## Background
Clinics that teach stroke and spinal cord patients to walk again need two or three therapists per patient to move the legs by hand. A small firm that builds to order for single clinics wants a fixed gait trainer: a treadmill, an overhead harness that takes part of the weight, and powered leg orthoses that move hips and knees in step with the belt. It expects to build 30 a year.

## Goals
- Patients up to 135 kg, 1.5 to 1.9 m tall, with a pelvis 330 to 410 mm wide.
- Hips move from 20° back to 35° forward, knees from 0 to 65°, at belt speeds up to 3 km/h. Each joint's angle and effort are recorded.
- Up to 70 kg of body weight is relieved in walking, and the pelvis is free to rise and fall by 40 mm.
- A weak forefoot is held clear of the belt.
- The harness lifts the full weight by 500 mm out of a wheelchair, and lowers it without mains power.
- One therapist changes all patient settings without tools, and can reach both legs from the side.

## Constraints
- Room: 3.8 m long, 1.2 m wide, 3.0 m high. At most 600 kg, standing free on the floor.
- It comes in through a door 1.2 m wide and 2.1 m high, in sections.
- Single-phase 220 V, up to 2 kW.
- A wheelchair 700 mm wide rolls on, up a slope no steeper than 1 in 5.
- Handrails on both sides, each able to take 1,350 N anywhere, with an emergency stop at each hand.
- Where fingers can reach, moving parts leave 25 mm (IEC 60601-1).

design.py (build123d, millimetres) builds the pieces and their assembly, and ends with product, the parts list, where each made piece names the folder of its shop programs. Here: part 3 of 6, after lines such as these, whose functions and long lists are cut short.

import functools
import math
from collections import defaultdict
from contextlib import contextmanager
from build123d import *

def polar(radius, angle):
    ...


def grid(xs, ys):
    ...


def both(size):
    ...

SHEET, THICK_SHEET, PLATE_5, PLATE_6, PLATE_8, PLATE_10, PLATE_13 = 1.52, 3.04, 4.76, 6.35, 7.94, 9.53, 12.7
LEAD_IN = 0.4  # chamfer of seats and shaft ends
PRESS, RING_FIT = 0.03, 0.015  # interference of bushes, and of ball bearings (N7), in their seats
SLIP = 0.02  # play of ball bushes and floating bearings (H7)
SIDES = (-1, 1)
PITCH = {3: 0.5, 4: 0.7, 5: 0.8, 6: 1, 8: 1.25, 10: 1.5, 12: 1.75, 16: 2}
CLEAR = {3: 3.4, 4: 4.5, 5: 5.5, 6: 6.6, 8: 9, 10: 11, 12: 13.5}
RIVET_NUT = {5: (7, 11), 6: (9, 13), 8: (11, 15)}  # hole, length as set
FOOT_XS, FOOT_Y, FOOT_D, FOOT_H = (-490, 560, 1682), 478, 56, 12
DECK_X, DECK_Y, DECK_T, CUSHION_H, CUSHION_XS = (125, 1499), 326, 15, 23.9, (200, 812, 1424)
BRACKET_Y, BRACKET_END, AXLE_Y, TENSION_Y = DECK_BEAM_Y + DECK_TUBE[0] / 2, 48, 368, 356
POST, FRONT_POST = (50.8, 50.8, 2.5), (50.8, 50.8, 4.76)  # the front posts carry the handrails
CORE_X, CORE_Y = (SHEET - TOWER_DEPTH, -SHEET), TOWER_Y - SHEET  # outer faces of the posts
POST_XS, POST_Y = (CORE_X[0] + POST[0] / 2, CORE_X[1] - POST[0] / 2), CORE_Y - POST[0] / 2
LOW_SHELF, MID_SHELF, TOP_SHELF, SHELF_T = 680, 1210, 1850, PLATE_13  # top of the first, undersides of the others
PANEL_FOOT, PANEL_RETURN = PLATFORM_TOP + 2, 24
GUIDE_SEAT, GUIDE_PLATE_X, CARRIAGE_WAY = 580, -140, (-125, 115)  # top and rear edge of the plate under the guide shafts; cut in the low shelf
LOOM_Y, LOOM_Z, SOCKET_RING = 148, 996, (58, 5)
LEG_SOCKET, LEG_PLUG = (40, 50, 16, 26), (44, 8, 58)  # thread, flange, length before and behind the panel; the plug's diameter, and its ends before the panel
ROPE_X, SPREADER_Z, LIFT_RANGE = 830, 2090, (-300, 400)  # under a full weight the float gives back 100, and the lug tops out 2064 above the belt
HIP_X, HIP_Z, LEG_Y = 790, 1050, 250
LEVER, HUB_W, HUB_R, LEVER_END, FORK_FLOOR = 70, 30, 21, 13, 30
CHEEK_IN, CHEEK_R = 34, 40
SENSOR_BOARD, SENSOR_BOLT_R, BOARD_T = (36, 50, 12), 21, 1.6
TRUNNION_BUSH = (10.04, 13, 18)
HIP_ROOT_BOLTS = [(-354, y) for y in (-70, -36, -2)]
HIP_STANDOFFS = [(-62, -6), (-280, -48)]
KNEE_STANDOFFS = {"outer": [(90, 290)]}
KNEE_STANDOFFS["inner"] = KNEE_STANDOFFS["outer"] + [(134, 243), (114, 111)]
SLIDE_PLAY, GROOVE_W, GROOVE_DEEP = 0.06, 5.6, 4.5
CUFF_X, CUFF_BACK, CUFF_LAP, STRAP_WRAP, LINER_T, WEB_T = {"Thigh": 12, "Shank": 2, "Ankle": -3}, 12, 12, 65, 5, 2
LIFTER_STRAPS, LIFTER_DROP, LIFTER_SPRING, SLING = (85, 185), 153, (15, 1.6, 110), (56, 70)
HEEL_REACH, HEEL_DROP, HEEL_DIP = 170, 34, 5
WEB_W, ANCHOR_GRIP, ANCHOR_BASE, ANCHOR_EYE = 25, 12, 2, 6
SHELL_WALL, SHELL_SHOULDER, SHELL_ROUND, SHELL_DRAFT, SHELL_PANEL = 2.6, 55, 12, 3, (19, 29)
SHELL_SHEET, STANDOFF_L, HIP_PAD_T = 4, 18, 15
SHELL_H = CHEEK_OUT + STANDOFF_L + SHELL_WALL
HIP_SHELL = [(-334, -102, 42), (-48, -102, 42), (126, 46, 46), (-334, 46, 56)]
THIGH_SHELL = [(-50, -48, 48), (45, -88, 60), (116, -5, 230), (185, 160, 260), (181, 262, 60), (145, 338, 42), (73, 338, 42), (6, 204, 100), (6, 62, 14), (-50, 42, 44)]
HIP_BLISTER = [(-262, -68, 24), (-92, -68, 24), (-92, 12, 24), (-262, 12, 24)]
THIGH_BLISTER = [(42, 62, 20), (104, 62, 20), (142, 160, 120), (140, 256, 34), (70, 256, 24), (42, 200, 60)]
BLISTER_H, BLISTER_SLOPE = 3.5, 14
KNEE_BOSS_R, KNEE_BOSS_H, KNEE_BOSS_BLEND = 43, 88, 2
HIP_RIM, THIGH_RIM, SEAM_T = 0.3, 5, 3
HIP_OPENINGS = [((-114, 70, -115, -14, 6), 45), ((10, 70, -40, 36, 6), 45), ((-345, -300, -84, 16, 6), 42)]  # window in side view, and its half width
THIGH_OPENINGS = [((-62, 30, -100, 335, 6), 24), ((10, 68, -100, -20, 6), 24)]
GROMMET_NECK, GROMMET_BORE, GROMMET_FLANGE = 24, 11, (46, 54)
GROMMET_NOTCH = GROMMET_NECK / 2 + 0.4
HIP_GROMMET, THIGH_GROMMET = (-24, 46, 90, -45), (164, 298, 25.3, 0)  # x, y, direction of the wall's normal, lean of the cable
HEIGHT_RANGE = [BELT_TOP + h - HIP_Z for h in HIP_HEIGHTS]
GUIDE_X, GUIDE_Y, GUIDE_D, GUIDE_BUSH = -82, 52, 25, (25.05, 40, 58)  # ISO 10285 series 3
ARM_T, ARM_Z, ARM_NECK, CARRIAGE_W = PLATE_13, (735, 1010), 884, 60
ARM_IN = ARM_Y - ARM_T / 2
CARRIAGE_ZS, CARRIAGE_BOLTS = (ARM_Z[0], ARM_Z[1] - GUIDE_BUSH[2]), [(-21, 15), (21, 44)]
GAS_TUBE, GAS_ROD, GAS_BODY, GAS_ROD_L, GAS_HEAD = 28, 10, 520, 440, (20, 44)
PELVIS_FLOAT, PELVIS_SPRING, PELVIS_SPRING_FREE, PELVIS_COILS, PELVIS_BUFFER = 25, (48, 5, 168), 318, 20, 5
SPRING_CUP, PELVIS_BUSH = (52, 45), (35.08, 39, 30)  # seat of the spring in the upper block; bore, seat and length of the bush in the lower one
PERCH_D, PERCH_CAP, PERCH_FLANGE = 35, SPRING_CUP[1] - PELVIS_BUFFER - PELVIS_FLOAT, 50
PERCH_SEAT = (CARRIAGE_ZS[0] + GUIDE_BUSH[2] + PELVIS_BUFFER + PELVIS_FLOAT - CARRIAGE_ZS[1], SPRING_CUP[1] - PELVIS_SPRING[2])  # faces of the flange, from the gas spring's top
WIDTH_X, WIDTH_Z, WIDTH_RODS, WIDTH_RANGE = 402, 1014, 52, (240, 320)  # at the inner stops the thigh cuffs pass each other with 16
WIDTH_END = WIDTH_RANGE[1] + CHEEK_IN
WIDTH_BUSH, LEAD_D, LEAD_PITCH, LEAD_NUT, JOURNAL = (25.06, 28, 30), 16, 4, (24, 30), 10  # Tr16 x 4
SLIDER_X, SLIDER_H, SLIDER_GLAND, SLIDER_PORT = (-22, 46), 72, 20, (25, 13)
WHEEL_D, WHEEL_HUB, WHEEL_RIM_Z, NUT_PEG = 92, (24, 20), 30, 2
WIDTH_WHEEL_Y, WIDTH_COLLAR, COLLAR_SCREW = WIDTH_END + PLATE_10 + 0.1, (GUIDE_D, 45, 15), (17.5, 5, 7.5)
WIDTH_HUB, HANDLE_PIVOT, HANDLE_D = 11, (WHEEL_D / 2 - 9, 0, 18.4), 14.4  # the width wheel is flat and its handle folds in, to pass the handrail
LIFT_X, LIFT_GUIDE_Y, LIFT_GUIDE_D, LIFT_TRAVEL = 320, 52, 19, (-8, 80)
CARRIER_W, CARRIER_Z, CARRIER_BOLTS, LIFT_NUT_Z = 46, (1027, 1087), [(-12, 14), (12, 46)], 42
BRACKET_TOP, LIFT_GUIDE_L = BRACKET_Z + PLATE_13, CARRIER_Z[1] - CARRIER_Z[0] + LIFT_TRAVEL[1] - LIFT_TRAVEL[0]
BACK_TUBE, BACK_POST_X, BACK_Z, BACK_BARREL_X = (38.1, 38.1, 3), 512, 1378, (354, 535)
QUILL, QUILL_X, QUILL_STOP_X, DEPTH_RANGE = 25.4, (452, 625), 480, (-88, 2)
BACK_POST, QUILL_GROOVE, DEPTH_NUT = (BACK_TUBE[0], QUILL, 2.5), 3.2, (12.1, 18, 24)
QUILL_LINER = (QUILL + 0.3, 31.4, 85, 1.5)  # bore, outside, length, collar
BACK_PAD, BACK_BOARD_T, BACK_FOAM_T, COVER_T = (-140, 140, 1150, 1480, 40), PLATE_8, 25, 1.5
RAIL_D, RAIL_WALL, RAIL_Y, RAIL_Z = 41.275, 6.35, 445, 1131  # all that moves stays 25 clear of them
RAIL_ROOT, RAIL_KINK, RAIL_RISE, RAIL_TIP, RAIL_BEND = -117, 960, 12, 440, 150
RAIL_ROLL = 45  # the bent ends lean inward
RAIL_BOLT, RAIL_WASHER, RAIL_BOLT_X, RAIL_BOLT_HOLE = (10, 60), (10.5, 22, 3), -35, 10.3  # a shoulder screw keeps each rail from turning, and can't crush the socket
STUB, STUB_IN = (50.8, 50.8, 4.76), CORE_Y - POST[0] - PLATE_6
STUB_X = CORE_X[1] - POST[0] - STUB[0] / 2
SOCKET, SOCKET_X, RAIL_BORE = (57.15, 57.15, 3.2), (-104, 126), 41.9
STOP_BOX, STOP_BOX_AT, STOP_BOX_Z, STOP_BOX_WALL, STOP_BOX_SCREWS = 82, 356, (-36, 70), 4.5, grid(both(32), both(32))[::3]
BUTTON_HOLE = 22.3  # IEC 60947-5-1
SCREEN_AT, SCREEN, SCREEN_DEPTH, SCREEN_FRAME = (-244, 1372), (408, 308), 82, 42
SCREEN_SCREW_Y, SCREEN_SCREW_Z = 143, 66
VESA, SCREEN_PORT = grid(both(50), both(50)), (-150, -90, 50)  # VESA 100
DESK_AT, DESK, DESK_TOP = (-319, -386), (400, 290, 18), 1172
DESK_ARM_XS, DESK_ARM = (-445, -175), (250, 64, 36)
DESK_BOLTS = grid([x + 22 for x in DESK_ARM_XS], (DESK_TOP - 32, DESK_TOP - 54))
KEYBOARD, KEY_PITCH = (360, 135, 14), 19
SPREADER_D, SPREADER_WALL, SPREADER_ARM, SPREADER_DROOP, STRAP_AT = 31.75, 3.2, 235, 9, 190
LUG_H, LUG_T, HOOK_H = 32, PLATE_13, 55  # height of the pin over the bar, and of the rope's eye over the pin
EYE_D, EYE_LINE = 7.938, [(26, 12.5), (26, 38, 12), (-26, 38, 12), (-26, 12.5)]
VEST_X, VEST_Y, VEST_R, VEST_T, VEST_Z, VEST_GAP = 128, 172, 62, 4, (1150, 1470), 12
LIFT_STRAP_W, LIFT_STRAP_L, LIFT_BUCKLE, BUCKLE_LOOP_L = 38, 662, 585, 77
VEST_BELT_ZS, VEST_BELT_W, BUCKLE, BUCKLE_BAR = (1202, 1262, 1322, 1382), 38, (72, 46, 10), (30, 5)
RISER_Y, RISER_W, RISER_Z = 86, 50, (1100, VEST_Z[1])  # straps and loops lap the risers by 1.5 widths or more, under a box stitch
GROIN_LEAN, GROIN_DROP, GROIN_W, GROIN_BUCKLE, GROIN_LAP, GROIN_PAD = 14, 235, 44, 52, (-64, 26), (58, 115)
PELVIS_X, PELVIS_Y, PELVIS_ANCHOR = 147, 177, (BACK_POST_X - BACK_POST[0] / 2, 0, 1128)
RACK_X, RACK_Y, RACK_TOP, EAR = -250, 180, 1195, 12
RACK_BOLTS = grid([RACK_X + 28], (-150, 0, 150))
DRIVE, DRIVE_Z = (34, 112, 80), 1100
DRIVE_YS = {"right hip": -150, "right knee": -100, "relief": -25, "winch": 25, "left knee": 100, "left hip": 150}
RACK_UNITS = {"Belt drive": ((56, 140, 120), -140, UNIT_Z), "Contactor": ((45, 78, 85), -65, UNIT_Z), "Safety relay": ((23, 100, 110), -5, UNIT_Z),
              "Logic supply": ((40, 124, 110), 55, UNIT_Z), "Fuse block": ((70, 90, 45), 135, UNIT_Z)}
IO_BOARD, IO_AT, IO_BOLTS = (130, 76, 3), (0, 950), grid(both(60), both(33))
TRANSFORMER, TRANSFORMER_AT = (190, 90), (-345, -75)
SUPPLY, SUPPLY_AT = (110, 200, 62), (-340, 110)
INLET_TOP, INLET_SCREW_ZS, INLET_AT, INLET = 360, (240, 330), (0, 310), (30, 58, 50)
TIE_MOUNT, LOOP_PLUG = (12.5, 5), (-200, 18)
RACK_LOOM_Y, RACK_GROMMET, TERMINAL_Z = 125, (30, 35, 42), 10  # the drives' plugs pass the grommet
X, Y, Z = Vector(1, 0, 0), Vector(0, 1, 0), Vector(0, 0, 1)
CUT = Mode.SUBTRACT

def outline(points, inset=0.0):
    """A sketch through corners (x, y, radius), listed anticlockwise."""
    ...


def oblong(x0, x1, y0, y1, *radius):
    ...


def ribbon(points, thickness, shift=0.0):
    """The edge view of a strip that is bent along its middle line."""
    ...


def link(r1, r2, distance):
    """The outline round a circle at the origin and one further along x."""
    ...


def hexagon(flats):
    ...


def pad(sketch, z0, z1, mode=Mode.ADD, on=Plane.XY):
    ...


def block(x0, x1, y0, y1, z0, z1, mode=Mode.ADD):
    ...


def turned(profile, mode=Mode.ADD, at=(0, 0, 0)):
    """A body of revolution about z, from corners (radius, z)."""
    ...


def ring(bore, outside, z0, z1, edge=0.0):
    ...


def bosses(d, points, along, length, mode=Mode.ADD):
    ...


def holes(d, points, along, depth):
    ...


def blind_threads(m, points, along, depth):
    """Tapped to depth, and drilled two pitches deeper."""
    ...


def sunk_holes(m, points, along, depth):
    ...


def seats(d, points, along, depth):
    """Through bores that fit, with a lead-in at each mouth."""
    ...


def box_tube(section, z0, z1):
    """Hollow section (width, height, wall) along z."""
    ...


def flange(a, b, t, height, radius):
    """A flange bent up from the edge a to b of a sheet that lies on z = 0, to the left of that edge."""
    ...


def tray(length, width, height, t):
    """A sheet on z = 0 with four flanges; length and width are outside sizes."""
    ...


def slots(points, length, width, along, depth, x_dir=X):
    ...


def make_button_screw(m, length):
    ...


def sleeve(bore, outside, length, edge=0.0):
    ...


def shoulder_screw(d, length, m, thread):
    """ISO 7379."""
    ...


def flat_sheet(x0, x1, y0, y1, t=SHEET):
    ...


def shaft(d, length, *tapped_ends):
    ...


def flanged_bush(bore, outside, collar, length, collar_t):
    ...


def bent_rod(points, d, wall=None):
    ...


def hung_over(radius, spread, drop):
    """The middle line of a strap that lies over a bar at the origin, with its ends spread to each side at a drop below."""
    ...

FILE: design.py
def make_lifter_spring():
    d, wire, length = LIFTER_SPRING
    hook = (d - wire) / 2
    with BuildPart() as spring:
        ring(d - 2 * wire, d, 2 * hook, length - 2 * hook)  # the coils
        for z, s in ((0, 1), (length, -1)):
            pad(ribbon([(hook - 0.2, z + s * 2.2 * hook), (hook - 0.2, z, hook - 0.2), (0.2 - hook, z, hook - 0.2), (0.2 - hook, z + s * 1.9 * hook)], wire), *both(wire / 2), on=Plane.XZ)
        block(*both(d), *both(d), 0, length, Mode.INTERSECT)  # the fitted length ends in the middle of each hook's wire
    return spring.part


def make_spring_anchor():
    wire = LIFTER_SPRING[1]
    half = LIFTER_SPRING[0] / 2 - wire - 0.05
    with BuildPart() as anchor:
        eye = Plane(Vector(), x_dir=X + Y, z_dir=X - Y)
        pad(outline([(-half, -ANCHOR_EYE - 6, 5), (half, -ANCHOR_EYE - 6, 5), (half, 0), (-half, 0)]), *both(0.75), on=eye)
        holes(5, [eye.from_local_coords((0, 2.5 - ANCHOR_EYE - wire / 2 - 0.05, -1))], eye.z_dir, 2)
        block(*both(WEB_T + 1.5), *both(WEB_W / 2 + 1.5), 0, ANCHOR_BASE + ANCHOR_GRIP)
        block(*both(WEB_T), *both(WEB_W / 2), ANCHOR_BASE, ANCHOR_BASE + ANCHOR_GRIP, CUT)
        block(0, WEB_T + 1.5, *both(WEB_W / 2), ANCHOR_BASE, ANCHOR_BASE + 2 * WEB_T, CUT)
    return anchor.part


def make_strap_spacer():
    return sleeve(16, 22, LIFTER_STRAPS[1] - LIFTER_STRAPS[0] - WEB_W - 0.6, LEAD_IN)


def make_end_washer():
    return sleeve(CLEAR[6], 25, 2)


def make_foot_sling():
    half = (LIFTER_STRAPS[1] - LIFTER_STRAPS[0]) / 2
    with BuildPart() as sling:
        pad(ribbon([(-half, 0), (-half, -SLING[1], 25), (half, -SLING[1], 25), (half, 0)], 2 * WEB_T), *both(SLING[0] / 2))
        for s in SIDES:
            pad(outline([(0, s * WEB_W / 2), (-ANCHOR_GRIP - 2, s * WEB_W / 2), (-42, s * SLING[0] / 2), (0, s * SLING[0] / 2)]), *both(SLING[0]), CUT, Plane.YZ)
    return sling.part


def make_heel_strap():
    """It keeps the sling from slipping off the toes."""
    half = (LIFTER_STRAPS[1] - LIFTER_STRAPS[0]) / 2 + 1.5 * WEB_T
    with BuildPart() as strap:
        pad(ribbon([(14, half), (-HEEL_REACH, half, 45), (-HEEL_REACH, -half, 45), (14, -half)], WEB_T), *both(WEB_W / 2))
    return strap.part


# ---------------------------------------------------------------- Shells

@functools.cache
def shell_form(kind, wall=0.0, skirt=0):
    """The outer body of a half shell on +z, or with a wall the room inside it. A skirt is trimmed off after forming."""
    shape, rim = (HIP_SHELL, HIP_RIM) if kind == "hip" else (THIGH_SHELL, THIGH_RIM)
    shoulder, top, lean = SHELL_SHOULDER - wall, SHELL_H - wall, math.tan(math.radians(SHELL_DRAFT))
    with BuildPart() as form:
        loft([Pos(0, 0, z) * outline(shape, wall + (z - rim) * lean) for z in (rim - skirt, shoulder)], ruled=True)
        fillet(form.edges().group_by(Axis.Z)[-1], SHELL_ROUND - wall)
        loft([Pos(0, 0, z) * outline(shape, inset + wall / 4) for z, inset in zip((shoulder, top), SHELL_PANEL)], ruled=True)  # raised panel
        if kind != "inner":
            blister = HIP_BLISTER if kind == "hip" else THIGH_BLISTER
            loft([Pos(0, 0, top + z) * outline(blister, inset + wall / 10) for z, inset in ((0, 0), (BLISTER_H, BLISTER_SLOPE))], ruled=True)
        if kind == "outer":
            r = KNEE_BOSS_R - wall
            turned([(0, 30), (r, 30), (r - (KNEE_BOSS_H - 30) * lean, KNEE_BOSS_H - wall, 8 - wall), (0, KNEE_BOSS_H - wall)])
            root = r - (SHELL_H - 32) * lean
            fillet([e for e in form.edges() if all(abs(math.hypot((e @ t).X, (e @ t).Y) - root) < 0.6 for t in (0, 0.5, 1))], KNEE_BOSS_BLEND + wall)
    return form.part


@functools.cache
def shell(kind, side):
    screws = HIP_STANDOFFS if kind == "hip" else KNEE_STANDOFFS[kind] + [(0, 0)] * (kind == "outer")
    x, y, normal, _ = HIP_GROMMET if kind == "hip" else THIGH_GROMMET
    with BuildPart() as half:
        add(shell_form(kind))
        add(shell_form(kind, SHELL_WALL), mode=CUT)
        for window, width in HIP_OPENINGS if kind == "hip" else THIGH_OPENINGS:
            pad(oblong(*window), 0, width, CUT)
        pad(Pos(x, y) * Rot(0, 0, normal) * oblong(-12, 12, *both(GROMMET_NOTCH)), 0, GROMMET_NOTCH, CUT)
        holes(CLEAR[4], screws, Z, KNEE_BOSS_H)
        if side < 0:
            mirror(about=Plane.XY, mode=Mode.REPLACE)
    return half.part


def make_hip_shell_right():
    return shell("hip", 1)


def make_hip_shell_left():
    return shell("hip", -1)


def make_right_thigh_outer_shell():
    return shell("outer", 1)


def make_right_thigh_inner_shell():
    return shell("inner", -1)


def make_left_thigh_outer_shell():
    return shell("outer", -1)


def make_left_thigh_inner_shell():
    return shell("inner", 1)


def between(a, b, share):
    return a[0] + (b[0] - a[0]) * share, a[1] + (b[1] - a[1]) * share


def seam_strip(points):
    with BuildPart() as strip:
        pad(ribbon(points, SEAM_T, SHELL_WALL / 2), *both(THIGH_RIM))
    return strip.part


def make_front_seam_strip():
    return seam_strip([between(*THIGH_SHELL[1:3], 0.44), *THIGH_SHELL[2:5], between(*THIGH_SHELL[4:6], 0.16)])


def make_top_seam_strip():
    return seam_strip([between(*THIGH_SHELL[4:6], 0.64), *THIGH_SHELL[5:7], between(*THIGH_SHELL[6:8], 0.56)])


def grommet(lean):
    """Its flange lies on the shell at z = 0; the cable leaves at a lean toward x."""
    out = Vector(-math.sin(math.radians(lean)), 0, math.cos(math.radians(lean)))
    with BuildPart() as part:
        for z, shrink in ((0.4, 0), (2.5, 0), (6, 8)):
            with BuildSketch(Plane.XY.offset(z)):
                Ellipse(GROMMET_FLANGE[0] / 2 - shrink, GROMMET_FLANGE[1] / 2 - shrink)
        loft(ruled=True)
        block(*both(GROMMET_NECK / 2), *both(GROMMET_NECK / 2), -4.5, 0.4)
        block(*both(GROMMET_NECK / 2), *both(GROMMET_NECK / 2 + 4), -6.5, -4.5)
        bosses(GROMMET_BORE + 5, [out * 4], out, 14)
        holes(GROMMET_BORE, [out * -20], out, 40)
    return part.part


def make_hip_grommet():
    return grommet(HIP_GROMMET[3])


def make_thigh_grommet():
    with BuildPart() as part:
        add(grommet(THIGH_GROMMET[3]))
        turned([(0, -6.5), (GROMMET_NECK / 2 - 2, -6.5), (GROMMET_BORE / 2, 3), (0, 3)], CUT)  # the loom fans out here
    return part.part


def make_shell_standoff():
    with BuildPart() as standoff:
        pad(hexagon(8), 0, STANDOFF_L)
        ring(0, 4, -6, 0)
        holes(4, [(0, 0, STANDOFF_L)], -Z, 10)
    return standoff.part


def make_shell_screw():
    return make_button_screw(4, 10)


def make_shell_washer():
    return sleeve(4.3, 15, 1)


def make_hip_pad():
    with BuildPart() as part:
        pad(oblong(-50, 14, -32, 16, 24), 0, HIP_PAD_T)
    return part.part


# ---------------------------------------------------------------- Pelvis carrier

def make_guide_shaft():
    return shaft(GUIDE_D, MID_SHELF + 7 - GUIDE_SEAT, 0)


def make_carriage_ball_bush():
    bore, outside, length = GUIDE_BUSH
    with BuildPart() as bush:
        ring(bore, outside, 0, length, 0.6)
        holes(5.2, [(-outside / 2, 0, length / 2)], X, NUT_PEG)  # for the locating screw
    return bush.part


def make_lower_buffer():
    return sleeve(GUIDE_D + 2, 54, ARM_Z[0] + HEIGHT_RANGE[0] - GUIDE_SEAT)


def make_upper_buffer():
    return sleeve(GUIDE_D + 2, 54, MID_SHELF - ARM_Z[1] - HEIGHT_RANGE[1])


def carriage_block():
    """The ball bushes slide into seats of H7, and a screw locates each."""
    height = GUIDE_BUSH[2]
    block(*both(CARRIAGE_W / 2), *both(ARM_IN), 0, height)
    seats(GUIDE_BUSH[1] + SLIP, grid([0], both(GUIDE_Y)), Z, height)
    holes(5, [(-CARRIAGE_W / 2, y, height / 2) for y in both(GUIDE_Y)], X, CARRIAGE_W / 2)
    for s in SIDES:
        blind_threads(8, [(x, s * ARM_IN, z) for x, z in CARRIAGE_BOLTS], Y * -s, 15)


def make_carriage_block():
    with BuildPart() as part:
        carriage_block()
        holes(SPRING_CUP[0], [(0, 0)], Z, SPRING_CUP[1])
    return part.part


def make_lower_carriage_block():
    with BuildPart() as part:
        carriage_block()
        seats(PELVIS_BUSH[1], [(0, 0)], Z, GUIDE_BUSH[2])
    return part.part


def make_gas_spring_tube():
    with BuildPart() as tube:
        ring(0, GAS_TUBE, -GAS_BODY, 0, 2)
        ring(0, 8, 0, 12)
        holes(GAS_ROD + 0.1, [(0, 0, -GAS_BODY)], Z, GAS_BODY - 10)
    return tube.part


def make_gas_spring_rod():
    width, height = GAS_HEAD
    with BuildPart() as rod:
        ring(0, GAS_ROD, 0, GAS_ROD_L)
        ring(0, 8, -9, 0)
        pad(oblong(*both(width / 2), -width / 2, 1.5 * width, 3), 4, height)  # release head: the Bowden cable opens the piston's valve
        pad(hexagon(13), 0, 4)
    return rod.part

def make_spring_perch():
    """A thimble that is screwed on the gas spring's stud. The pelvis spring stands on its flange, and its skirt runs in the lower block."""
    r, bore, flange, (under, seat) = PERCH_D / 2, GAS_TUBE / 2 + 0.5, PERCH_FLANGE / 2, PERCH_SEAT
    end = under - PELVIS_BUFFER - 2 * PELVIS_FLOAT - PELVIS_BUSH[2]
    with BuildPart() as perch:
        turned([(0, 0), (bore, 0), (bore, end), (r - 1, end), (r, end + 1), (r, under), (flange, under), (flange, seat), (r, seat), (r, PERCH_CAP - 1), (r - 1, PERCH_CAP), (0, PERCH_CAP)])
        holes(8, [(0, 0)], Z, PERCH_CAP)
    return perch.part


def make_pelvis_spring():
    d, wire, length = PELVIS_SPRING
    return sleeve(d - 2 * wire, d, length)


def make_pelvis_bush():
    bore, seat, length = PELVIS_BUSH
    return sleeve(bore, seat + PRESS, length, LEAD_IN)


def make_rise_buffer():
    return sleeve(PELVIS_BUSH[1] + 1, 56, PELVIS_BUFFER)


def make_sink_buffer():
    return sleeve(10, PERCH_D - 3, PELVIS_BUFFER)


def make_carrier_arm():
    rear, front, low = GUIDE_X - CARRIAGE_W / 2 - 4, WIDTH_X + 26, WIDTH_Z - SLIDER_H - 4
    with BuildPart() as arm:
        pad(outline([(rear, ARM_Z[0], 4), (-42, ARM_Z[0], 4), (-8, ARM_NECK, 8), (150, ARM_NECK, 40), (330, low, 40), (front, low, 10), (front, CARRIER_Z[1], 10), (280, CARRIER_Z[1], 10), (150, ARM_Z[1], 40), (rear, ARM_Z[1], 4)]), 0, ARM_T)
        pad(oblong(-30, 25, ARM_Z[1] - 13, ARM_Z[1] + 20, 12), 0, ARM_T, CUT)  # leaves a finger 25 at the top of the slot
        pad(oblong(10, 125, ARM_NECK + 30, ARM_NECK + 90, 16), 0, ARM_T, CUT)
        pad(Pos(0, ARM_NECK) * outline([(155, 34, 16), (270, 68, 16), (270, 158, 16), (155, 92, 16)]), 0, ARM_T, CUT)
        holes(CLEAR[8], [(GUIDE_X + x, z + h) for z in CARRIAGE_ZS for x, h in CARRIAGE_BOLTS] + [(LIFT_X + x, CARRIER_Z[0] + h) for x, h in CARRIER_BOLTS], Z, ARM_T)
        seats(GUIDE_D + 0.02, [(WIDTH_X, WIDTH_Z + z) for z in both(WIDTH_RODS)], Z, ARM_T)
        holes(LEAD_D + 4, [(WIDTH_X, WIDTH_Z)], Z, ARM_T)
        holes(6, [(front, WIDTH_Z + z, ARM_T / 2) for z in both(WIDTH_RODS)], -X, 26)
    return arm.part


def make_width_shaft():
    return shaft(GUIDE_D, 2 * WIDTH_END, 0, 2 * WIDTH_END)


def make_width_stop():
    with BuildPart() as collar:
        ring(*WIDTH_COLLAR[:2], 0, WIDTH_COLLAR[2], 0.5)
        block(0, WIDTH_COLLAR[1], -0.8, 0.8, 0, WIDTH_COLLAR[2], CUT)
        holes(9, [COLLAR_SCREW], Y, 20)
        holes(CLEAR[5], [COLLAR_SCREW], -Y, COLLAR_SCREW[1])
        holes(5, [COLLAR_SCREW], -Y, 25)
    return collar.part


def make_width_screw():
    with BuildPart() as screw:
        ring(0, LEAD_D, 4 - WIDTH_END, WIDTH_END - 1.85)  # located at the right end, free at the left
        ring(0, JOURNAL, -WIDTH_END - 9, WIDTH_WHEEL_Y + WIDTH_HUB - 0.5)
    return screw.part


def lead_nut(bore, seat, length, screw, toward):
    """It is spotted through the hole of its set screw, which then pegs it."""
    with BuildPart() as nut:
        ring(bore, seat - 0.03, 0, length, LEAD_IN)
        holes(screw + 0.2, [toward * (seat / 2) + Z * (length / 2)], -toward, NUT_PEG)
    return nut.part


def make_width_nut():
    return lead_nut(LEAD_D + 0.1, *LEAD_NUT, 5, -X)


def make_width_bush():
    bore, seat, length = WIDTH_BUSH
    return sleeve(bore, seat + PRESS, length, LEAD_IN)


def make_width_slider():
    with BuildPart() as slider:
        pad(oblong(*SLIDER_X, *both(SLIDER_H), 6), *both(CHEEK_IN))
        seats(WIDTH_BUSH[1], [(0, y, -CHEEK_IN) for y in both(WIDTH_RODS)], Z, 2 * CHEEK_IN)
        seats(LEAD_NUT[0], [(0, 0, -CHEEK_IN)], Z, 2 * CHEEK_IN)
        holes(5, [(SLIDER_X[0], 0, 0)], X, -SLIDER_X[0])
        holes(SLIDER_GLAND - 1.5, [(SLIDER_X[0], SLIDER_PORT[0], 0)], X, SLIDER_X[1] - SLIDER_X[0])  # way for the loom
        holes(SLIDER_GLAND, [(SLIDER_X[0], SLIDER_PORT[0], 0)], X, 10)
        for s in SIDES:
            blind_threads(8, [(HIP_X + x - WIDTH_X, HIP_Z + y - WIDTH_Z, s * CHEEK_IN) for x, y in HIP_ROOT_BOLTS], Z * -s, 16)
    return slider.part


def make_end_plate():
    with BuildPart() as plate:
        pad(oblong(-20, 20, *both(SLIDER_H + 4), 8), 0, PLATE_10)
        sunk_holes(10, [(0, y, PLATE_10) for y in both(WIDTH_RODS)], -Z, PLATE_10)
        holes(TRUNNION_BUSH[1], [(0, 0)], Z, PLATE_10)
    return plate.part


def handwheel(handle):
    hub, length = WHEEL_HUB
    with BuildPart() as wheel:
        ring(0, hub, 0, length + 8, 1)
        with Locations((0, 0, WHEEL_RIM_Z)):
            Torus(WHEEL_D / 2 - 7, 7)
        pad(ribbon([(7 - WHEEL_D / 2, WHEEL_RIM_Z), (0, length + 2, 30), (WHEEL_D / 2 - 7, WHEEL_RIM_Z)], 7), -8, 8, on=Plane.XZ)
        if handle:
            turned([(0, 0), (5, 0), (5, 10), (7, 14), (9, 58, 4), (0, 58)], at=(WHEEL_D / 2 - 9, 0, WHEEL_RIM_Z))
        holes(JOURNAL + 0.02, [(0, 0)], Z, length + 1)
        holes(5, [(0, 0, length / 2)], Y, hub)
    return wheel.part


def make_handwheel():
    return handwheel(True)


def make_plain_handwheel():
    return handwheel(False)


def make_width_handwheel():
    hub, (x, _, z), r = WHEEL_HUB[0], HANDLE_PIVOT, HANDLE_D / 2
    with BuildPart() as wheel:
        ring(0, hub, 0, WIDTH_HUB, 1)
        with Locations((0, 0, z)):
            Torus(WHEEL_D / 2 - 7, 7)
        pad(ribbon([(7 - WHEEL_D / 2, z), (0, WIDTH_HUB - 4, 30), (WHEEL_D / 2 - 7, z)], 7), -10, 10, on=Plane.XZ)
        pad(oblong(x - 12, x + 10, -12, 12, 3), WIDTH_HUB - 4, z + 5)
        block(-20, x + 5, *both(r + 0.1), z - r, z + r, CUT)
        bosses(4, [(x, -12, z)], Y, 24)
        holes(JOURNAL + 0.02, [(0, 0)], Z, WIDTH_HUB + 1)
        holes(5, [(0, 0, WIDTH_HUB / 2)], Y, hub)
    return wheel.part


def make_folding_handle():
    r = HANDLE_D / 2
    with BuildPart() as handle:
        bosses(10, [(0, -r, 0)], Y, HANDLE_D)
        block(-5, 5, -r, r, 0, 8)
        turned([(0, 8), (4.5, 8), (6, 14), (r, 40), (r, 55, 4), (0, 55)])
        holes(4.1, [(0, -r, 0)], Y, HANDLE_D)
    return handle.part


# ---------------------------------------------------------------- Back cushion

def make_carrier_block():
    height = CARRIER_Z[1] - CARRIER_Z[0]
    with BuildPart() as part:
        block(*both(CARRIER_W / 2), *both(ARM_IN), 0, height)
        seats(LIFT_GUIDE_D + 0.08, grid([0], both(LIFT_GUIDE_Y)), Z, height)
        seats(LEAD_NUT[0], [(0, 0)], Z, height)
        holes(5, [(-CARRIER_W / 2, 0, LIFT_NUT_Z)], X, CARRIER_W / 2)
        for s in SIDES:
            blind_threads(8, [(x, s * ARM_IN, z) for x, z in CARRIER_BOLTS], Y * -s, 15)
    return part.part


def make_cushion_nut():
    return make_width_nut()


def make_cushion_screw():
    with BuildPart() as screw:
        ring(0, LEAD_D, 20 - LIFT_GUIDE_L, -1.85)
        ring(0, JOURNAL, -2, PLATE_13 + WHEEL_HUB[1])
    return screw.part


def make_cushion_guide():
    with BuildPart() as rod:
        ring(0, LIFT_GUIDE_D, 0, LIFT_GUIDE_L)
        blind_threads(8, [(0, 0, 0)], Z, 15)
        blind_threads(6, [(0, 0, LIFT_GUIDE_L)], -Z, 13)
    return rod.part


def make_cushion_bracket():
    tip = BACK_POST_X - LIFT_X + 26
    with BuildPart() as plate:
        pad(outline([(-22, -70, 8), (30, -70, 20), (tip, -24, 8), (tip, 24, 8), (30, 70, 20), (-22, 70, 8)]), 0, PLATE_13)
        holes(CLEAR[8], grid([0], both(LIFT_GUIDE_Y)), Z, PLATE_13)
        holes(TRUNNION_BUSH[1], [(0, 0)], Z, PLATE_13)
        holes(CLEAR[10], [(BACK_POST_X - LIFT_X, 0)], Z, PLATE_13)  # vents the post
    return plate.part


def make_cushion_post():
    with BuildPart() as tube:
        box_tube(BACK_POST, BRACKET_TOP, BACK_Z - BACK_TUBE[1] / 2)
        holes(RIVET_NUT[5][0], [(-BACK_POST[0] / 2, 0, PELVIS_ANCHOR[2])], X, BACK_POST[2])
    return tube.part


def make_cushion_barrel():
    with BuildPart() as tube:
        box_tube(BACK_TUBE, *BACK_BARREL_X)
        holes(5, [(0, BACK_TUBE[1] / 2, QUILL_STOP_X)], -Y, BACK_TUBE[2])
    return tube.part


def make_barrel_end():
    with BuildPart() as plate:
        pad(oblong(*both(BACK_TUBE[0] / 2), *both(BACK_TUBE[1] / 2), 3), -PLATE_5, 0)
        holes(JOURNAL + 0.3, [(0, 0)], -Z, PLATE_5)
    return plate.part


def make_quill_liner():
    """It is bedded in epoxy, and clears the round corners and the weld bead of the raw tube."""
    (bore, outside, length, collar), mouth = QUILL_LINER, BACK_BARREL_X[1]
    with BuildPart() as liner:
        pad(oblong(*both(outside / 2), *both(outside / 2), 4), mouth - length, mouth)
        block(-4, 4, -outside / 2, 1 - outside / 2, mouth - length, mouth, CUT)
        pad(oblong(*both(BACK_TUBE[0] / 2), *both(BACK_TUBE[1] / 2), BACK_TUBE[2]), mouth, mouth + collar)
        block(*both(bore / 2), *both(bore / 2), mouth - length, mouth + collar, CUT)
        holes(CLEAR[5], [(0, outside / 2, QUILL_STOP_X)], -Y, 5)
    return liner.part


def make_depth_screw():
    with BuildPart() as screw:
        ring(0, 12, 0, 135)
        ring(0, 18, 0, 4)
        ring(0, JOURNAL, -PLATE_5 - WHEEL_HUB[1], 0)
    return screw.part


def make_depth_nut():
    return lead_nut(*DEPTH_NUT, 4, -Y)


def make_quill():
    half = QUILL / 2
    with BuildPart() as bar:
        block(-half, half, -half, half, *QUILL_X)
        holes(DEPTH_NUT[1], [(0, 0, QUILL_X[0])], Z, DEPTH_NUT[2] + 1)
        holes(17, [(0, 0, QUILL_X[0])], Z, 128)
        holes(4, [(0, -half, QUILL_X[0] + DEPTH_NUT[2] / 2)], Y, half)
        blind_threads(6, [(d, d, QUILL_X[1]) for d in both(6)], -Z, 15)
        pad(oblong(QUILL_STOP_X - DEPTH_RANGE[1] - 2.5, QUILL_STOP_X - DEPTH_RANGE[0] + 2.5, *both(GROOVE_W / 2), 2.2), half - QUILL_GROOVE, half, CUT, Plane.ZX)
    return bar.part


def make_back_board():
    with BuildPart() as board:
        pad(oblong(*BACK_PAD), 0, BACK_BOARD_T)
        holes(CLEAR[6], [(d, BACK_Z + d) for d in both(6)], Z, BACK_BOARD_T)
    return board.part


def back_outline(inset):
    y0, y1, z0, z1, r = BACK_PAD
    return oblong(y0 + inset, y1 - inset, z0 + inset, z1 - inset, r - inset)


def make_back_foam():
    with BuildPart() as foam:
        pad(back_outline(3), 0, BACK_FOAM_T)
        holes(32, [(0, BACK_Z)], Z, BACK_FOAM_T)
    return foam.part


def back_form(grow, skirt=0):
    with BuildPart() as form:
        pad(back_outline(-grow), -skirt, BACK_BOARD_T + 2 * BACK_FOAM_T + grow)
        fillet(form.edges().group_by(Axis.Z)[-1], 10 + grow)
    return form.part


def make_back_cover():
    with BuildPart() as cover:
        add(back_form(COVER_T))
        add(back_form(0), mode=CUT)
    return cover.part


# ---------------------------------------------------------------- Handrails

def make_rail_stub():
    with BuildPart() as tube:
        box_tube(STUB, STUB_IN + PLATE_6, RAIL_Y - SOCKET[0] / 2)
    return tube.part


def make_rail_socket():
    half, _, wall = SOCKET[0] / 2, *SOCKET[1:]
    with BuildPart() as tube:
        box_tube(SOCKET, *SOCKET_X)
        holes(24, [(half, 0, STUB_X)], -X, wall)  # way for the stop cable
        holes(RAIL_BOLT_HOLE, [(0, -half, RAIL_BOLT_X)], Y, 2 * half)
    return tube.part


def make_rail_collar():
    """Its set screw, at +x, presses the rail the way that a leaning patient does."""
    half = SOCKET[0] / 2
    with BuildPart() as collar:
        pad(oblong(-half, half, -half, half, SOCKET[2]), 0, PLATE_13)
        holes(RAIL_BORE, [(0, 0)], Z, PLATE_13)
        holes(6, [(half, 0, PLATE_13 / 2)], -X, half)
    return collar.part


def make_rail_bolt():
    return shoulder_screw(*RAIL_BOLT, 8, 13)


def make_rail_washer():
    return sleeve(*RAIL_WASHER)


def make_stub_gusset():
    """It leads the stub's torque into the side of the post."""
    with BuildPart() as plate:
        pad(outline([(-38, -36, 8), (30, -70, 8), (66, -70, 4), (66, 70, 4), (30, 70, 8), (-38, 36, 8)]), 0, PLATE_6)
        pad(oblong(*both(STUB[0] / 2 - STUB[2]), *both(STUB[1] / 2 - STUB[2]), 6), 0, PLATE_6, CUT)
    return plate.part


def rail_line():
    dx, dz = polar(RAIL_TIP, RAIL_RISE)
    return [(RAIL_ROOT, 0), (RAIL_KINK, 0, RAIL_BEND), (RAIL_KINK + dx, dz)]


def make_handrail():
    """The same rail serves left and right: it is drilled for both leans. It is bent and drilled soft, then hardened and tempered to 1000 MPa."""
    dx, dz = polar(STOP_BOX_AT, RAIL_RISE)
    with BuildPart() as rail:
        bent_rod(rail_line(), RAIL_D, RAIL_WALL)
        for roll in both(RAIL_ROLL):
            within, across = polar(1, roll)
            out = Vector(0, within, across)
            holes(RAIL_BOLT_HOLE, [X * RAIL_BOLT_X - out * RAIL_D], out, 2 * RAIL_D)
            holes(16, [(STUB_X, 0, 0)], out, RAIL_D)  # ways for the stop cable
            holes(14, [(RAIL_KINK + dx, dz, 0)], Vector(*polar(within, RAIL_RISE + 90), across), RAIL_D)
    return rail.part


def make_rail_cap():
    with BuildPart() as cap:
        rib = RAIL_D / 2 - RAIL_WALL - 0.1
        turned([(0, -14), (rib, -14), (rib, 0), (RAIL_D / 2, 0), (RAIL_D / 2, 9, 7), (0, 9)])
    return cap.part


def stop_box_half(height):
    """Open toward z = 0, where the rail's axis runs along x."""
    half, wall = STOP_BOX / 2, STOP_BOX_WALL
    pad(oblong(-half, half, -half, half, 6), 0.4, height)
    pad(oblong(*both(half - wall), *both(half - wall), 3), 0, height - wall, CUT)
    for x, y in STOP_BOX_SCREWS:
        block(x - 7, x + 7, y - 7, y + 7, 0.4, height - wall)
    holes(RAIL_D, [(-half, 0, 0)], X, STOP_BOX)


def make_stop_box_lid():
    with BuildPart() as lid:
        stop_box_half(STOP_BOX_Z[1])
        holes(BUTTON_HOLE, [(0, 0, STOP_BOX_Z[1])], -Z, STOP_BOX_WALL)
        holes(2.8, STOP_BOX_SCREWS, Z, 16)
    return lid.part


def make_stop_box_base():
    with BuildPart() as base:
        stop_box_half(-STOP_BOX_Z[0])
        holes(4, STOP_BOX_SCREWS, Z, 5)
        holes(8, [(x, y, 5) for x, y in STOP_BOX_SCREWS], Z, -STOP_BOX_Z[0])
        mirror(about=Plane.XY, mode=Mode.REPLACE)
    return base.part


def make_stop_button():
    with BuildPart() as button:
        turned([(0, -26), (10, -26), (10, -12), (11, -12), (11, 0), (15, 0), (15, 6), (9, 6), (9, 10), (20, 10), (20, 17, 3), (10, 21), (0, 21)])
    return button.part


def make_reset_button():
    with BuildPart() as button:
        turned([(0, -26), (10, -26), (10, -12), (11, -12), (11, 0), (15, 0), (15, 7), (11, 7), (11, 9), (0, 9)])
        pad(oblong(*both(19), *both(19), 3), 0, 5)
    return button.part


def make_button_nut():
    return sleeve(22, 29, 5)


# ---------------------------------------------------------------- Console

def make_screen_housing():
    with BuildPart() as housing:
        tray(*SCREEN, SCREEN_DEPTH, SHEET)
        holes(CLEAR[4], VESA, Z, SHEET)
        holes(SCREEN_PORT[2], [SCREEN_PORT[:2]], Z, SHEET)
        slots([(-SCREEN[0] / 2, y, 32) for y in range(-140, 141, 10)], 34, 4, X, SCREEN[0], Z)
        holes(CLEAR[3] + 0.4, [(-SCREEN[0] / 2, y, SCREEN_SCREW_Z) for y in both(SCREEN_SCREW_Y)], X, SCREEN[0])
    return housing.part


def make_panel_computer():
    w, h = SCREEN[0] / 2, SCREEN[1] / 2
    with BuildPart() as computer:
        pad(oblong(-w, w, -h, h, 6), SCREEN_DEPTH + 0.5, SCREEN_DEPTH + 10)
        block(14 - w, w - 14, 14 - h, h - 14, SHEET, SCREEN_DEPTH + 0.5)
        block(*both(w - SHEET), *both(h - 4), SCREEN_SCREW_Z - 6, SCREEN_DEPTH + 0.5)
        for s in SIDES:
            holes(3, [(s * (w - SHEET), y, SCREEN_SCREW_Z) for y in both(SCREEN_SCREW_Y)], X * -s, 8)
        loft([Pos(0, 0, SCREEN_DEPTH + z) * oblong(*both(w - edge), *both(h - edge + 4)) for z, edge in ((4, SCREEN_FRAME), (10, SCREEN_FRAME - 12))], mode=CUT)
        holes(4, [(x, y, SHEET) for x, y in VESA], Z, 10)
    return computer.part


def make_touch_screen():
    return flat_sheet(*both(SCREEN[0] / 2 - SCREEN_FRAME), *both(SCREEN[1] / 2 - SCREEN_FRAME + 4), 1)


def make_keyboard_shelf():
    with BuildPart() as shelf_:
        tray(*DESK, SHEET)
    return shelf_.part


def make_shelf_arm():
    """A gusset under the shelf: x away from the tower, y down from the shelf's underside."""
    reach, depth, tab = DESK_ARM
    t = PLATE_5
    with BuildPart() as arm:
        pad(outline([(2 * t, 0), (reach, 0), (reach, 12, 3), (40, depth, 10), (2 * t, depth)]), 0, t)
        flange((2 * t, depth), (2 * t, 20), t, tab, t)
        holes(CLEAR[6], [(0, DESK_TOP - SHEET - z, x - DESK_ARM_XS[0]) for x, z in DESK_BOLTS[:2]], X, t)
    return arm.part


def make_desk_bearer():
    """Behind the right panel, from the rear post to the rail's stub."""
    with BuildPart() as bar:
        block(CORE_X[0] + POST[0], STUB_X - STUB[0] / 2, DESK_TOP - 68, DESK_TOP - 20, 0, PLATE_10)
        holes(6, DESK_BOLTS, Z, PLATE_10)
    return bar.part


def make_keyboard():
    w, d, h = KEYBOARD
    with BuildPart() as keyboard:
        pad(oblong(*both(w / 2), *both(d / 2), 8), 0, h)
        with Locations((0, 0, h + 2)), GridLocations(KEY_PITCH, KEY_PITCH, 18, 6):
            Box(KEY_PITCH - 3, KEY_PITCH - 3, 4)
    return keyboard.part


def make_pendant_socket():
    with BuildPart() as socket:
        turned([(0, -14), (8, -14), (8, 0), (10, 0), (10, 3), (9, 3), (9, 24), (5, 36), (0, 36)])
    return socket.part


def make_socket_nut():
    with BuildPart() as nut:
        pad(hexagon(19), 0, 3)
        holes(16, [(0, 0)], Z, 3)
    return nut.part


def make_hoist_pendant():
    with BuildPart() as pendant:
        pad(oblong(0, 130, -26, 26, 14), 0, 24)
        pad(oblong(40, 110, -15, 15, 15), 19, 24, CUT)  # the rim guards the buttons
        bosses(20, [(55, 0, 19), (95, 0, 19)], Z, 3)
    return pendant.part


# ---------------------------------------------------------------- Harness

def spreader_line():
    dy, dz = polar(SPREADER_ARM, -SPREADER_DROOP)
    return [(-dy, dz), (0, 0, 150), (dy, dz)]


def spreader_crown():
    return SPREADER_D / 2 - 150 * (1 / math.cos(math.radians(SPREADER_DROOP)) - 1)


def make_spreader_bar():
    with BuildPart() as bar:
        bent_rod(spreader_line(), SPREADER_D, SPREADER_WALL)
        for s in SIDES:
            holes(8.1, [polar(s * (STRAP_AT + x), -s * SPREADER_DROOP) for x in both(EYE_LINE[0][0])], Vector(polar(1, 90 - s * SPREADER_DROOP)), SPREADER_D)
    return bar.part


def make_spreader_lug():
    middle = spreader_crown() - SPREADER_D / 2 - 0.05
    with BuildPart() as lug:
        pad(Pos(0, middle) * Rot(0, 0, 90) * link(29, 15, LUG_H - middle), *both(LUG_T / 2))
        holes(SPREADER_D + 0.55, [(0, middle, -LUG_T / 2)], Z, LUG_T)
        holes(10.2, [(0, LUG_H, -LUG_T / 2)], Z, LUG_T)
    return lug.part


def make_strap_eye():
    """It is welded into the bar on both sides of a lift strap, and shuts it in."""
    with BuildPart() as eye:
        bent_rod(EYE_LINE, EYE_D)
    return eye.part


def make_spreader_end():
    return sleeve(5, SPREADER_D + 4, THICK_SHEET)


def make_hook_load_cell():
    """Clevis, cell and rope eye are one forging; the pin lies along y."""
    with BuildPart() as cell:
        pad(outline([(-13, -13, 13), (13, -13, 13), (13, 18), (-13, 18)]), *both(HUB_W / 2), on=Plane.XZ)
        block(-13, 13, *both(LUG_T / 2 + 0.3), -13, 17, CUT)
        ring(0, 44, 17, 33, 1.5)
        with Locations(Plane.XZ * Pos(0, HOOK_H - 14)):
            Torus(10, 4)
        holes(10.1, [(0, -HUB_W / 2, 0)], Y, HUB_W)
    return cell.part


def vest_line(x):
    return [(x, VEST_GAP), (x, VEST_Y, VEST_R), (-x, VEST_Y, VEST_R), (-x, -VEST_Y, VEST_R), (x, -VEST_Y, VEST_R), (x, -VEST_GAP)]


def make_vest():
    with BuildPart() as vest:
        pad(ribbon(vest_line(VEST_X - WEB_T), VEST_T, VEST_T / 2), *VEST_Z)
    return vest.part


def make_vest_riser():
    """Four of these lead the patient's weight from the groin straps and the belts to the lift straps, so that the vest's cloth carries none."""
    with BuildPart() as riser:
        block(*both(RISER_W / 2), *RISER_Z, 0, WEB_T)
    return riser.part


def buckled_belt(line):
    """Each end goes round a bar of the buckle and lies back on itself."""
    x, y, r = line[0][0], BUCKLE_BAR[0] - BUCKLE_BAR[1] / 2 - WEB_T, BUCKLE_BAR[1] / 2 + WEB_T
    loop = [(x + 2 * WEB_T + 0.1, y + 70), (x + 2 * WEB_T + 0.1, y + 28, r), (x + 2 * r, y + 2 * r, r), (x + 2 * r, y, r), (x, y, r)]
    pad(ribbon([*loop, *line, *[(p[0], -p[1], *p[2:]) for p in loop[::-1]]], WEB_T, -WEB_T / 2), *both(VEST_BELT_W / 2))


def make_vest_belt():
    with BuildPart() as belt:
        buckled_belt(vest_line(VEST_X)[1:-1])
    return belt.part


def make_pelvis_belt():
    """It runs round the patient's pelvis and the cushion's post, so that the carrier follows the pelvis."""
    post = PELVIS_ANCHOR[0] - ROPE_X
    side = [(PELVIS_X, PELVIS_Y, VEST_R), (-110, PELVIS_Y, VEST_R), (post, BACK_POST[1] / 2 + 2, 4)]
    with BuildPart() as belt:
        buckled_belt(side + [(x, -y, r) for x, y, r in side[::-1]])
        holes(CLEAR[5], [(post, 0, 0)], -X, WEB_T)
    return belt.part


def strap_buckle(width, t):
    """Its bar, for the loop on the vest, lies along z; the strap runs in along y, on x = 0."""
    half = width / 2
    with BuildPart() as buckle:
        pad(oblong(-6, 42, *both(half + 5), 3), 0, t + 8, on=Plane.YZ)
        block(0, t + 8, -6, 14, *both(half + 0.5), CUT)
        block(0, t, 14, 42, -half, half, CUT)
        bosses(BUCKLE_BAR[1], [(WEB_T + BUCKLE_BAR[1] / 2, 0, -half - 1)], Z, width + 2)
    return buckle.part


def make_lift_buckle():
    return strap_buckle(LIFT_STRAP_W, WEB_T)


def make_groin_buckle():
    return strap_buckle(GROIN_W, 2 * WEB_T)


def make_buckle_loop():
    r, back = BUCKLE_BAR[1] / 2 + WEB_T, 2 * WEB_T + 0.1
    with BuildPart() as loop:
        pad(ribbon([(back, -BUCKLE_LOOP_L), (back, r - 28, r), (2 * r, -r, r), (2 * r, r, r), (0, r, r), (0, -BUCKLE_LOOP_L)], WEB_T, WEB_T / 2), *both(LIFT_STRAP_W / 2))
    return loop.part


def make_vest_buckle():
    l, w, h = BUCKLE
    with BuildPart() as buckle:
        pad(oblong(*both(l / 2), *both(w / 2), 3), 0, h)
        bosses(16, grid([4], both(w / 2 + 2)), Z, h, CUT)
        for s in SIDES:
            block(s * (BUCKLE_BAR[0] - 7), s * l, *both(VEST_BELT_W / 2 + 0.5), 0, h, CUT)
        bosses(BUCKLE_BAR[1], [(x, -w / 2, WEB_T + BUCKLE_BAR[1] / 2) for x in both(BUCKLE_BAR[0])], Y, w)
    return buckle.part


def make_lift_strap():
    x, r, front, rear = VEST_X + WEB_T / 2, (SPREADER_D + WEB_T) / 2, LIFT_BUCKLE - 60, LIFT_STRAP_L - 82
    over = hung_over(r, x, front)[0], hung_over(r, x, rear)[1]
    with BuildPart() as strap:
        pad(ribbon([(x, 8 - LIFT_BUCKLE), (x, -front, 60), *over, (-x, -rear, 60), (-x, -LIFT_STRAP_L)], WEB_T), *both(LIFT_STRAP_W / 2))
    return strap.part


def groin_line():
    x = VEST_X + WEB_T
    return [(x, -GROIN_BUCKLE - 8), (x, -GROIN_BUCKLE - 60, 60), (60, -GROIN_DROP, 50), (-60, -GROIN_DROP, 50), (-x, GROIN_LAP[0], 60), (-x, GROIN_LAP[1])]


def make_groin_strap():
    with BuildPart() as strap:
        pad(ribbon(groin_line(), 2 * WEB_T), *both(GROIN_W / 2))
    return strap.part


def make_groin_pad():
    """It lies on the strap under the patient, and runs up both slopes."""
    width, rise = GROIN_PAD
    front, *bottom, rear = groin_line()[1:-1]
    ends = [tuple(Vector(low[:2]) + (Vector(high[:2]) - Vector(low[:2])).normalized() * rise)[:2] for high, low in zip((front, rear), bottom)]
    with BuildPart() as part:
        pad(ribbon([ends[0], *bottom, ends[1]], VEST_T, -WEB_T - VEST_T / 2), *both(width / 2))
    return part.part


# ---------------------------------------------------------------- Electrics

def ears(size):
    return grid([0], both((size[1] + EAR) / 2))


def rack_screws():
    units = [(DRIVE, y, DRIVE_Z) for y in DRIVE_YS.values()] + list(RACK_UNITS.values())
    return [(RACK_X, y, z + h) for size, y, z in units for _, h in ears(size)]


def make_rack_plate():
    t = THICK_SHEET
    with BuildPart() as plate:
        pad(ribbon([(RACK_X + 45, LOW_SHELF + t / 2), (RACK_X + t / 2, LOW_SHELF + t / 2, 1.5 * t), (RACK_X + t / 2, RACK_TOP)], t), *both(RACK_Y), on=Plane.XZ)
        holes(CLEAR[6], [(x, y, LOW_SHELF) for x, y in RACK_BOLTS], Z, t)
        holes(RIVET_NUT[5][0], rack_screws(), X, t)
        holes(RACK_GROMMET[1], [(RACK_X, y, LOOM_Z) for y in both(RACK_LOOM_Y)], X, t)
        holes(3, [(RACK_X, IO_AT[0] + y, IO_AT[1] + z) for y, z in IO_BOLTS], X, t)
    return plate.part


def cased_unit(size):
    """Its back lies on z = 0."""
    w, h, d = size
    with BuildPart() as unit:  # the insulated terminal blocks in its top, bottom and front aren't drawn
        block(*both(w / 2), *both(h / 2), 0, d)
        block(-10, 10, *both(h / 2 + EAR), 0, 2)
        holes(CLEAR[5], ears(size), Z, 2)
        with Locations(*[(x, 0, z) for x in both(w / 2) for z in range(12, d - 14, 10)]):
            Box(3, 0.7 * h, 4, mode=CUT)  # cooling slots
    return unit.part


def make_servo_drive():
    return cased_unit(DRIVE)


def make_belt_drive():
    return cased_unit(RACK_UNITS["Belt drive"][0])


def make_contactor():
    return cased_unit(RACK_UNITS["Contactor"][0])


def make_safety_relay():
    return cased_unit(RACK_UNITS["Safety relay"][0])


def make_logic_supply():
    return cased_unit(RACK_UNITS["Logic supply"][0])


def make_fuse_block():
    return cased_unit(RACK_UNITS["Fuse block"][0])


def make_motor_supply():
    return cased_unit(SUPPLY)


def make_isolating_transformer():
    r, h = TRANSFORMER[0] / 2, TRANSFORMER[1]
    with BuildPart() as core:
        turned([(4.5, 0), (r, 0, 16), (r, h, 16), (4.5, h)])
    return core.part


def make_interface_board():
    with BuildPart() as board:
        pad(oblong(*both(IO_BOARD[0] / 2), *both(IO_BOARD[1] / 2), IO_BOARD[2]), 0, BOARD_T)
        holes(3.2, IO_BOLTS, Z, BOARD_T)
    return board.part


def make_board_standoff():
    with BuildPart() as standoff:
        pad(hexagon(5.5), 0, 10)
        ring(0, 3, -5, 0)
        holes(3, [(0, 0, 10)], -Z, 7)
    return standoff.part


def make_inlet_panel():
    with BuildPart() as panel:
        pad(oblong(*both(CORE_Y - 0.5), PANEL_FOOT, INLET_TOP, 1.5), 0, THICK_SHEET)
        holes(CLEAR[5] + 0.5, grid(both(POST_Y), INLET_SCREW_ZS), Z, THICK_SHEET)
        pad(Pos(INLET_AT) * oblong(*both(INLET[0] / 2 + 0.4), *both(INLET[1] / 2 + 0.4)), 0, THICK_SHEET, CUT)
        holes(3, [(INLET_AT[0] + x, INLET_AT[1]) for x in both(21)], Z, THICK_SHEET)
    return panel.part


def make_mains_inlet():
    w, h, d = INLET
    with BuildPart() as inlet:  # IEC 60320 C14
        pad(oblong(-26, 26, *both(h / 2 + 3), 5), 0, 3)
        block(*both(w / 2), *both(h / 2), -d, 0)
        block(-12, 12, -25, -6, -14, 3, CUT)
        block(-10, 10, 10, 24, 3, 7)  # rocker
        holes(CLEAR[3], grid(both(21), [0]), Z, 3)
    return inlet.part


def make_loom_gland():
    flats = 24
    with BuildPart() as gland:
        ring(0, SLIDER_GLAND, -8, 0)
        pad(hexagon(flats), 0, 4)
        turned([(0, 4), (flats / 2, 4), (flats / 2, 22, 4), (0, 22)])
        holes(SLIDER_PORT[1], [(0, 0, -8)], Z, 30)
    return gland.part


def make_loom_bush():
    return flanged_bush(12.5, SLIDER_GLAND - 1.5, 24, 6, 2)


def make_rack_grommet():
    bore, groove, lip = RACK_GROMMET
    with BuildPart() as part:
        ring(bore, lip, -2.5, THICK_SHEET + 2.5, 1)
        turned([(groove / 2, 0), (lip, 0), (lip, THICK_SHEET), (groove / 2, THICK_SHEET)], CUT)
    return part.part


def make_leg_socket():
    """The panel's outer face is z = 0. It goes in from behind, so that the panel comes off without the wiring."""
    thread, flange_d, front, rear = LEG_SOCKET
    with BuildPart() as socket:  # contacts and keys aren't drawn
        ring(0, thread, -SHEET, front, 1)
        ring(0, flange_d, -SHEET - 4, -SHEET)
        ring(0, thread - 6, -rear, 0, 2)
    return socket.part


def make_leg_plug():
    (d, start, end), thread, face = LEG_PLUG, LEG_SOCKET[0], LEG_SOCKET[2]
    with BuildPart() as plug:  # coupling nut, hood and cable clamp are drawn as one
        turned([(0, start), (d / 2, start), (d / 2, start + 18, 2), (d / 2 - 5, start + 18), (d / 2 - 5, end - 22, 4), (11, end - 12), (11, end, 2), (0, end)])
        holes(thread, [(0, 0, start)], Z, face - start)
    return plug.part


def make_socket_ring():
    return sleeve(LEG_SOCKET[0], *SOCKET_RING, 1)


def make_weld_stud():
    with BuildPart() as stud:
        ring(0, 5, 0, 12)
        ring(0, 13, 0, 1)  # contact face of the ring terminal
    return stud.part


def make_earth_stud():
    with BuildPart() as stud:
        ring(0, 5, -8, 22)
        pad(hexagon(10), 0, 5)
    return stud.part


def make_tie_mount():
    side, height = TIE_MOUNT
    with BuildPart() as mount:
        block(*both(side / 2), *both(side / 2), 0, 1.5)
        block(-4, 4, -3, 3, 0, height)
        block(-2, 2, -3, 3, 1.5, height - 1.5, CUT)
    return mount.part


# ---------------------------------------------------------------- Parts list

WHITE, CREAM = "#f4f4f1 paint", "#e9e7df paint"


def made(material, finish, **more):
    return {"material": material, "finish": finish, **more}


def bought(name, material, finish, grams, *threads, **more):
    return {"bought": name, "material": material, "finish": finish, "grams": grams, **({"threads": list(threads)} if threads else {}), **more}


def male(d, start, end, pitch=None):
    start, end = ([0, 0, p] if isinstance(p, (int, float)) else list(p) for p in (start, end))
    return {"male": True, "d": d, "pitch": pitch or PITCH[d], "from": start, "to": end}

def female(d, start, end, pitch=None):
    return {**male(d, start, end, pitch), "male": False}


STANDARDS = {"Cap screw": "ISO4762", "Button screw": "ISO7380", "Countersunk screw": "ISO10642", "Set screw": "ISO4026", "Lock nut": "ISO7040"}
ALLOY = made("aluminium 6061-T6", "aluminium")
FRAME_STEEL = made("mild steel S235", CREAM)
LOADED_STEEL = made("structural steel S355", CREAM)
PANEL_STEEL = made("steel DC01", CREAM)
PLATED_STEEL = made("mild steel S235", "zinc steel")
STAINLESS = made("stainless steel 303", "stainless steel")
WEBBING = made("fabric", "black fabric")
FOAM = made("foam", "black foam")


def rivet_nut(m):
    length = RIVET_NUT[m][1]
    return bought(f"knurled blind rivet nut M{m}, flush head", "steel", "zinc steel", round(m ** 3 / 80), female(m, 1.3 * m - length, -length))


def listed(piece):
    kind, _, size = piece.rpartition(" ")
    entry = PIECES.get(piece) or {"bought": f"{STANDARDS[kind]} {size}"}
    return entry if "bought" in entry else {"folder": piece.lower().replace(" ", "_"), **entry}


BELT_SERVO = "geared servo motor 220 V, 750 W, with encoder and planetary gearbox 5:1, output 11 N m at 600 rpm, 110 mm flange"
ROLLER_BALLS = "self-aligning ball bearing 2204-2RS, 20 x 47 x 18"


RELIEF_SERVO = "servo motor 60 mm flange, 48 V, 400 W, 1.27 N m, 3000 rpm, with encoder and 2 N m brake"
RELIEF_SCREW = "ball screw and nut 16 x 4, C7, 295 long, with stop collar"
SUPPORT_UNIT = "motor bracket with fixed bearing FK12, for a 60 mm servo"
SHEAVE_BALLS = "deep groove ball bearing 6301-2RS, 12 x 37 x 12"
WINCH = "winch: bevel geared servo motor 48 V, 400 W, with rope drum for 2 kN, encoder, power-off brake with hand release, and centrifugal lowering brake"


SERVO = "servo motor 60 mm flange, 48 V, 400 W, 1.27 N m, 3000 rpm, with encoder"
BALL_SCREW = "ball screw and nut 16 x 10, C7, 200 long, end tapped M10"
ANGULAR = "angular contact ball bearing 71907-2RS, 35 x 55 x 10"
PLUNGER = "index plunger M10x1, short, pin 5, travel 6"
SHELL = made("ABS", "#f6f6f4 plastic")
PRINTED = made("PA12", "dark grey plastic")


GAS_SPRING = "lockable gas spring 10/28, stroke 350, M8 studs, 550 N, with release head"
LOWERING_PULL = "Bowden pull control M16x1 with red knob, spring return"
LOCK_PULL = "Bowden pull control M16x1 with black knob, spring return"
WIDTH_SCREW = "lead screw Tr16x4, left and right hand, with two bronze nuts"
CUSHION_SCREW = "lead screw Tr16x4, 160 long, with bronze nut"
DEPTH_SCREW = "lead screw Tr12x3, 160 long, with bronze nut"
FOLDING_WHEEL = "flat two-spoke handwheel 92, bore 10, with fold-away handle that locks in and out"
WHEEL_THREAD = female(5, (0, JOURNAL / 2, WHEEL_HUB[1] / 2), (0, WHEEL_HUB[0] / 2, WHEEL_HUB[1] / 2))


COMPUTER = "panel computer 17 inch with touch screen, Bluetooth and CAN port, 24 V 45 W"


PIECES = {
    "Cross member": FRAME_STEEL, "Foot pad": FRAME_STEEL, "Sill": FRAME_STEEL, "Deck beam": FRAME_STEEL, "Tower bearer": FRAME_STEEL, "Tower pad": FRAME_STEEL, "Nose bearer": FRAME_STEEL,
    "Axle bracket left": FRAME_STEEL, "Axle bracket right": FRAME_STEEL, "Belt motor plate": FRAME_STEEL, "Side skirt": PANEL_STEEL, "End skirt": PANEL_STEEL,
    "Right platform": made("structural steel S355", CREAM), "Left platform": made("structural steel S355", CREAM),
    "Roller guard": made("mild steel S235", "black paint"), "Ramp": made("aluminium 5052-H32", CREAM), "Deck": made("phenolic laminate", "black plastic"),
    **{f"Rivet nut M{m}": rivet_nut(m) for m in RIVET_NUT},
    "Levelling foot": bought("machine foot M12 x 38, plate 56, with rubber pad", "steel", "zinc steel", 150, male(12, FOOT_H, 50)),
    "Deck cushion": bought("rubber mount 30 x 24, M8 stud and M8 nut", "rubber", "black rubber", 38, male(8, 0, -20), female(8, CUSHION_H, CUSHION_H - 12)),
    "Roller tube": PLATED_STEEL, "Roller end": ALLOY, "Axle spacer": STAINLESS,
    "Roller axle": bought("ground shaft 20 h6 x 736, cross tapped M8", "steel C45", "bright steel", 1800, *[female(8, (0, -10, y), (0, 10, y)) for y in both(TENSION_Y)]),
    "Roller bearing inner": bought(ROLLER_BALLS, "bearing steel", "bright steel", 42), "Roller bearing outer": bought(ROLLER_BALLS, "bearing steel", "bright steel", 98),
    "Running belt": bought("endless treadmill belt 540 x 3280, PVC on fabric", "rubber", "black rubber", 3900, flexible=True),
    "Belt motor stator": bought(BELT_SERVO, "aluminium", "black paint", 6400), "Belt motor rotor": bought(BELT_SERVO, "steel", "bright steel", 280),
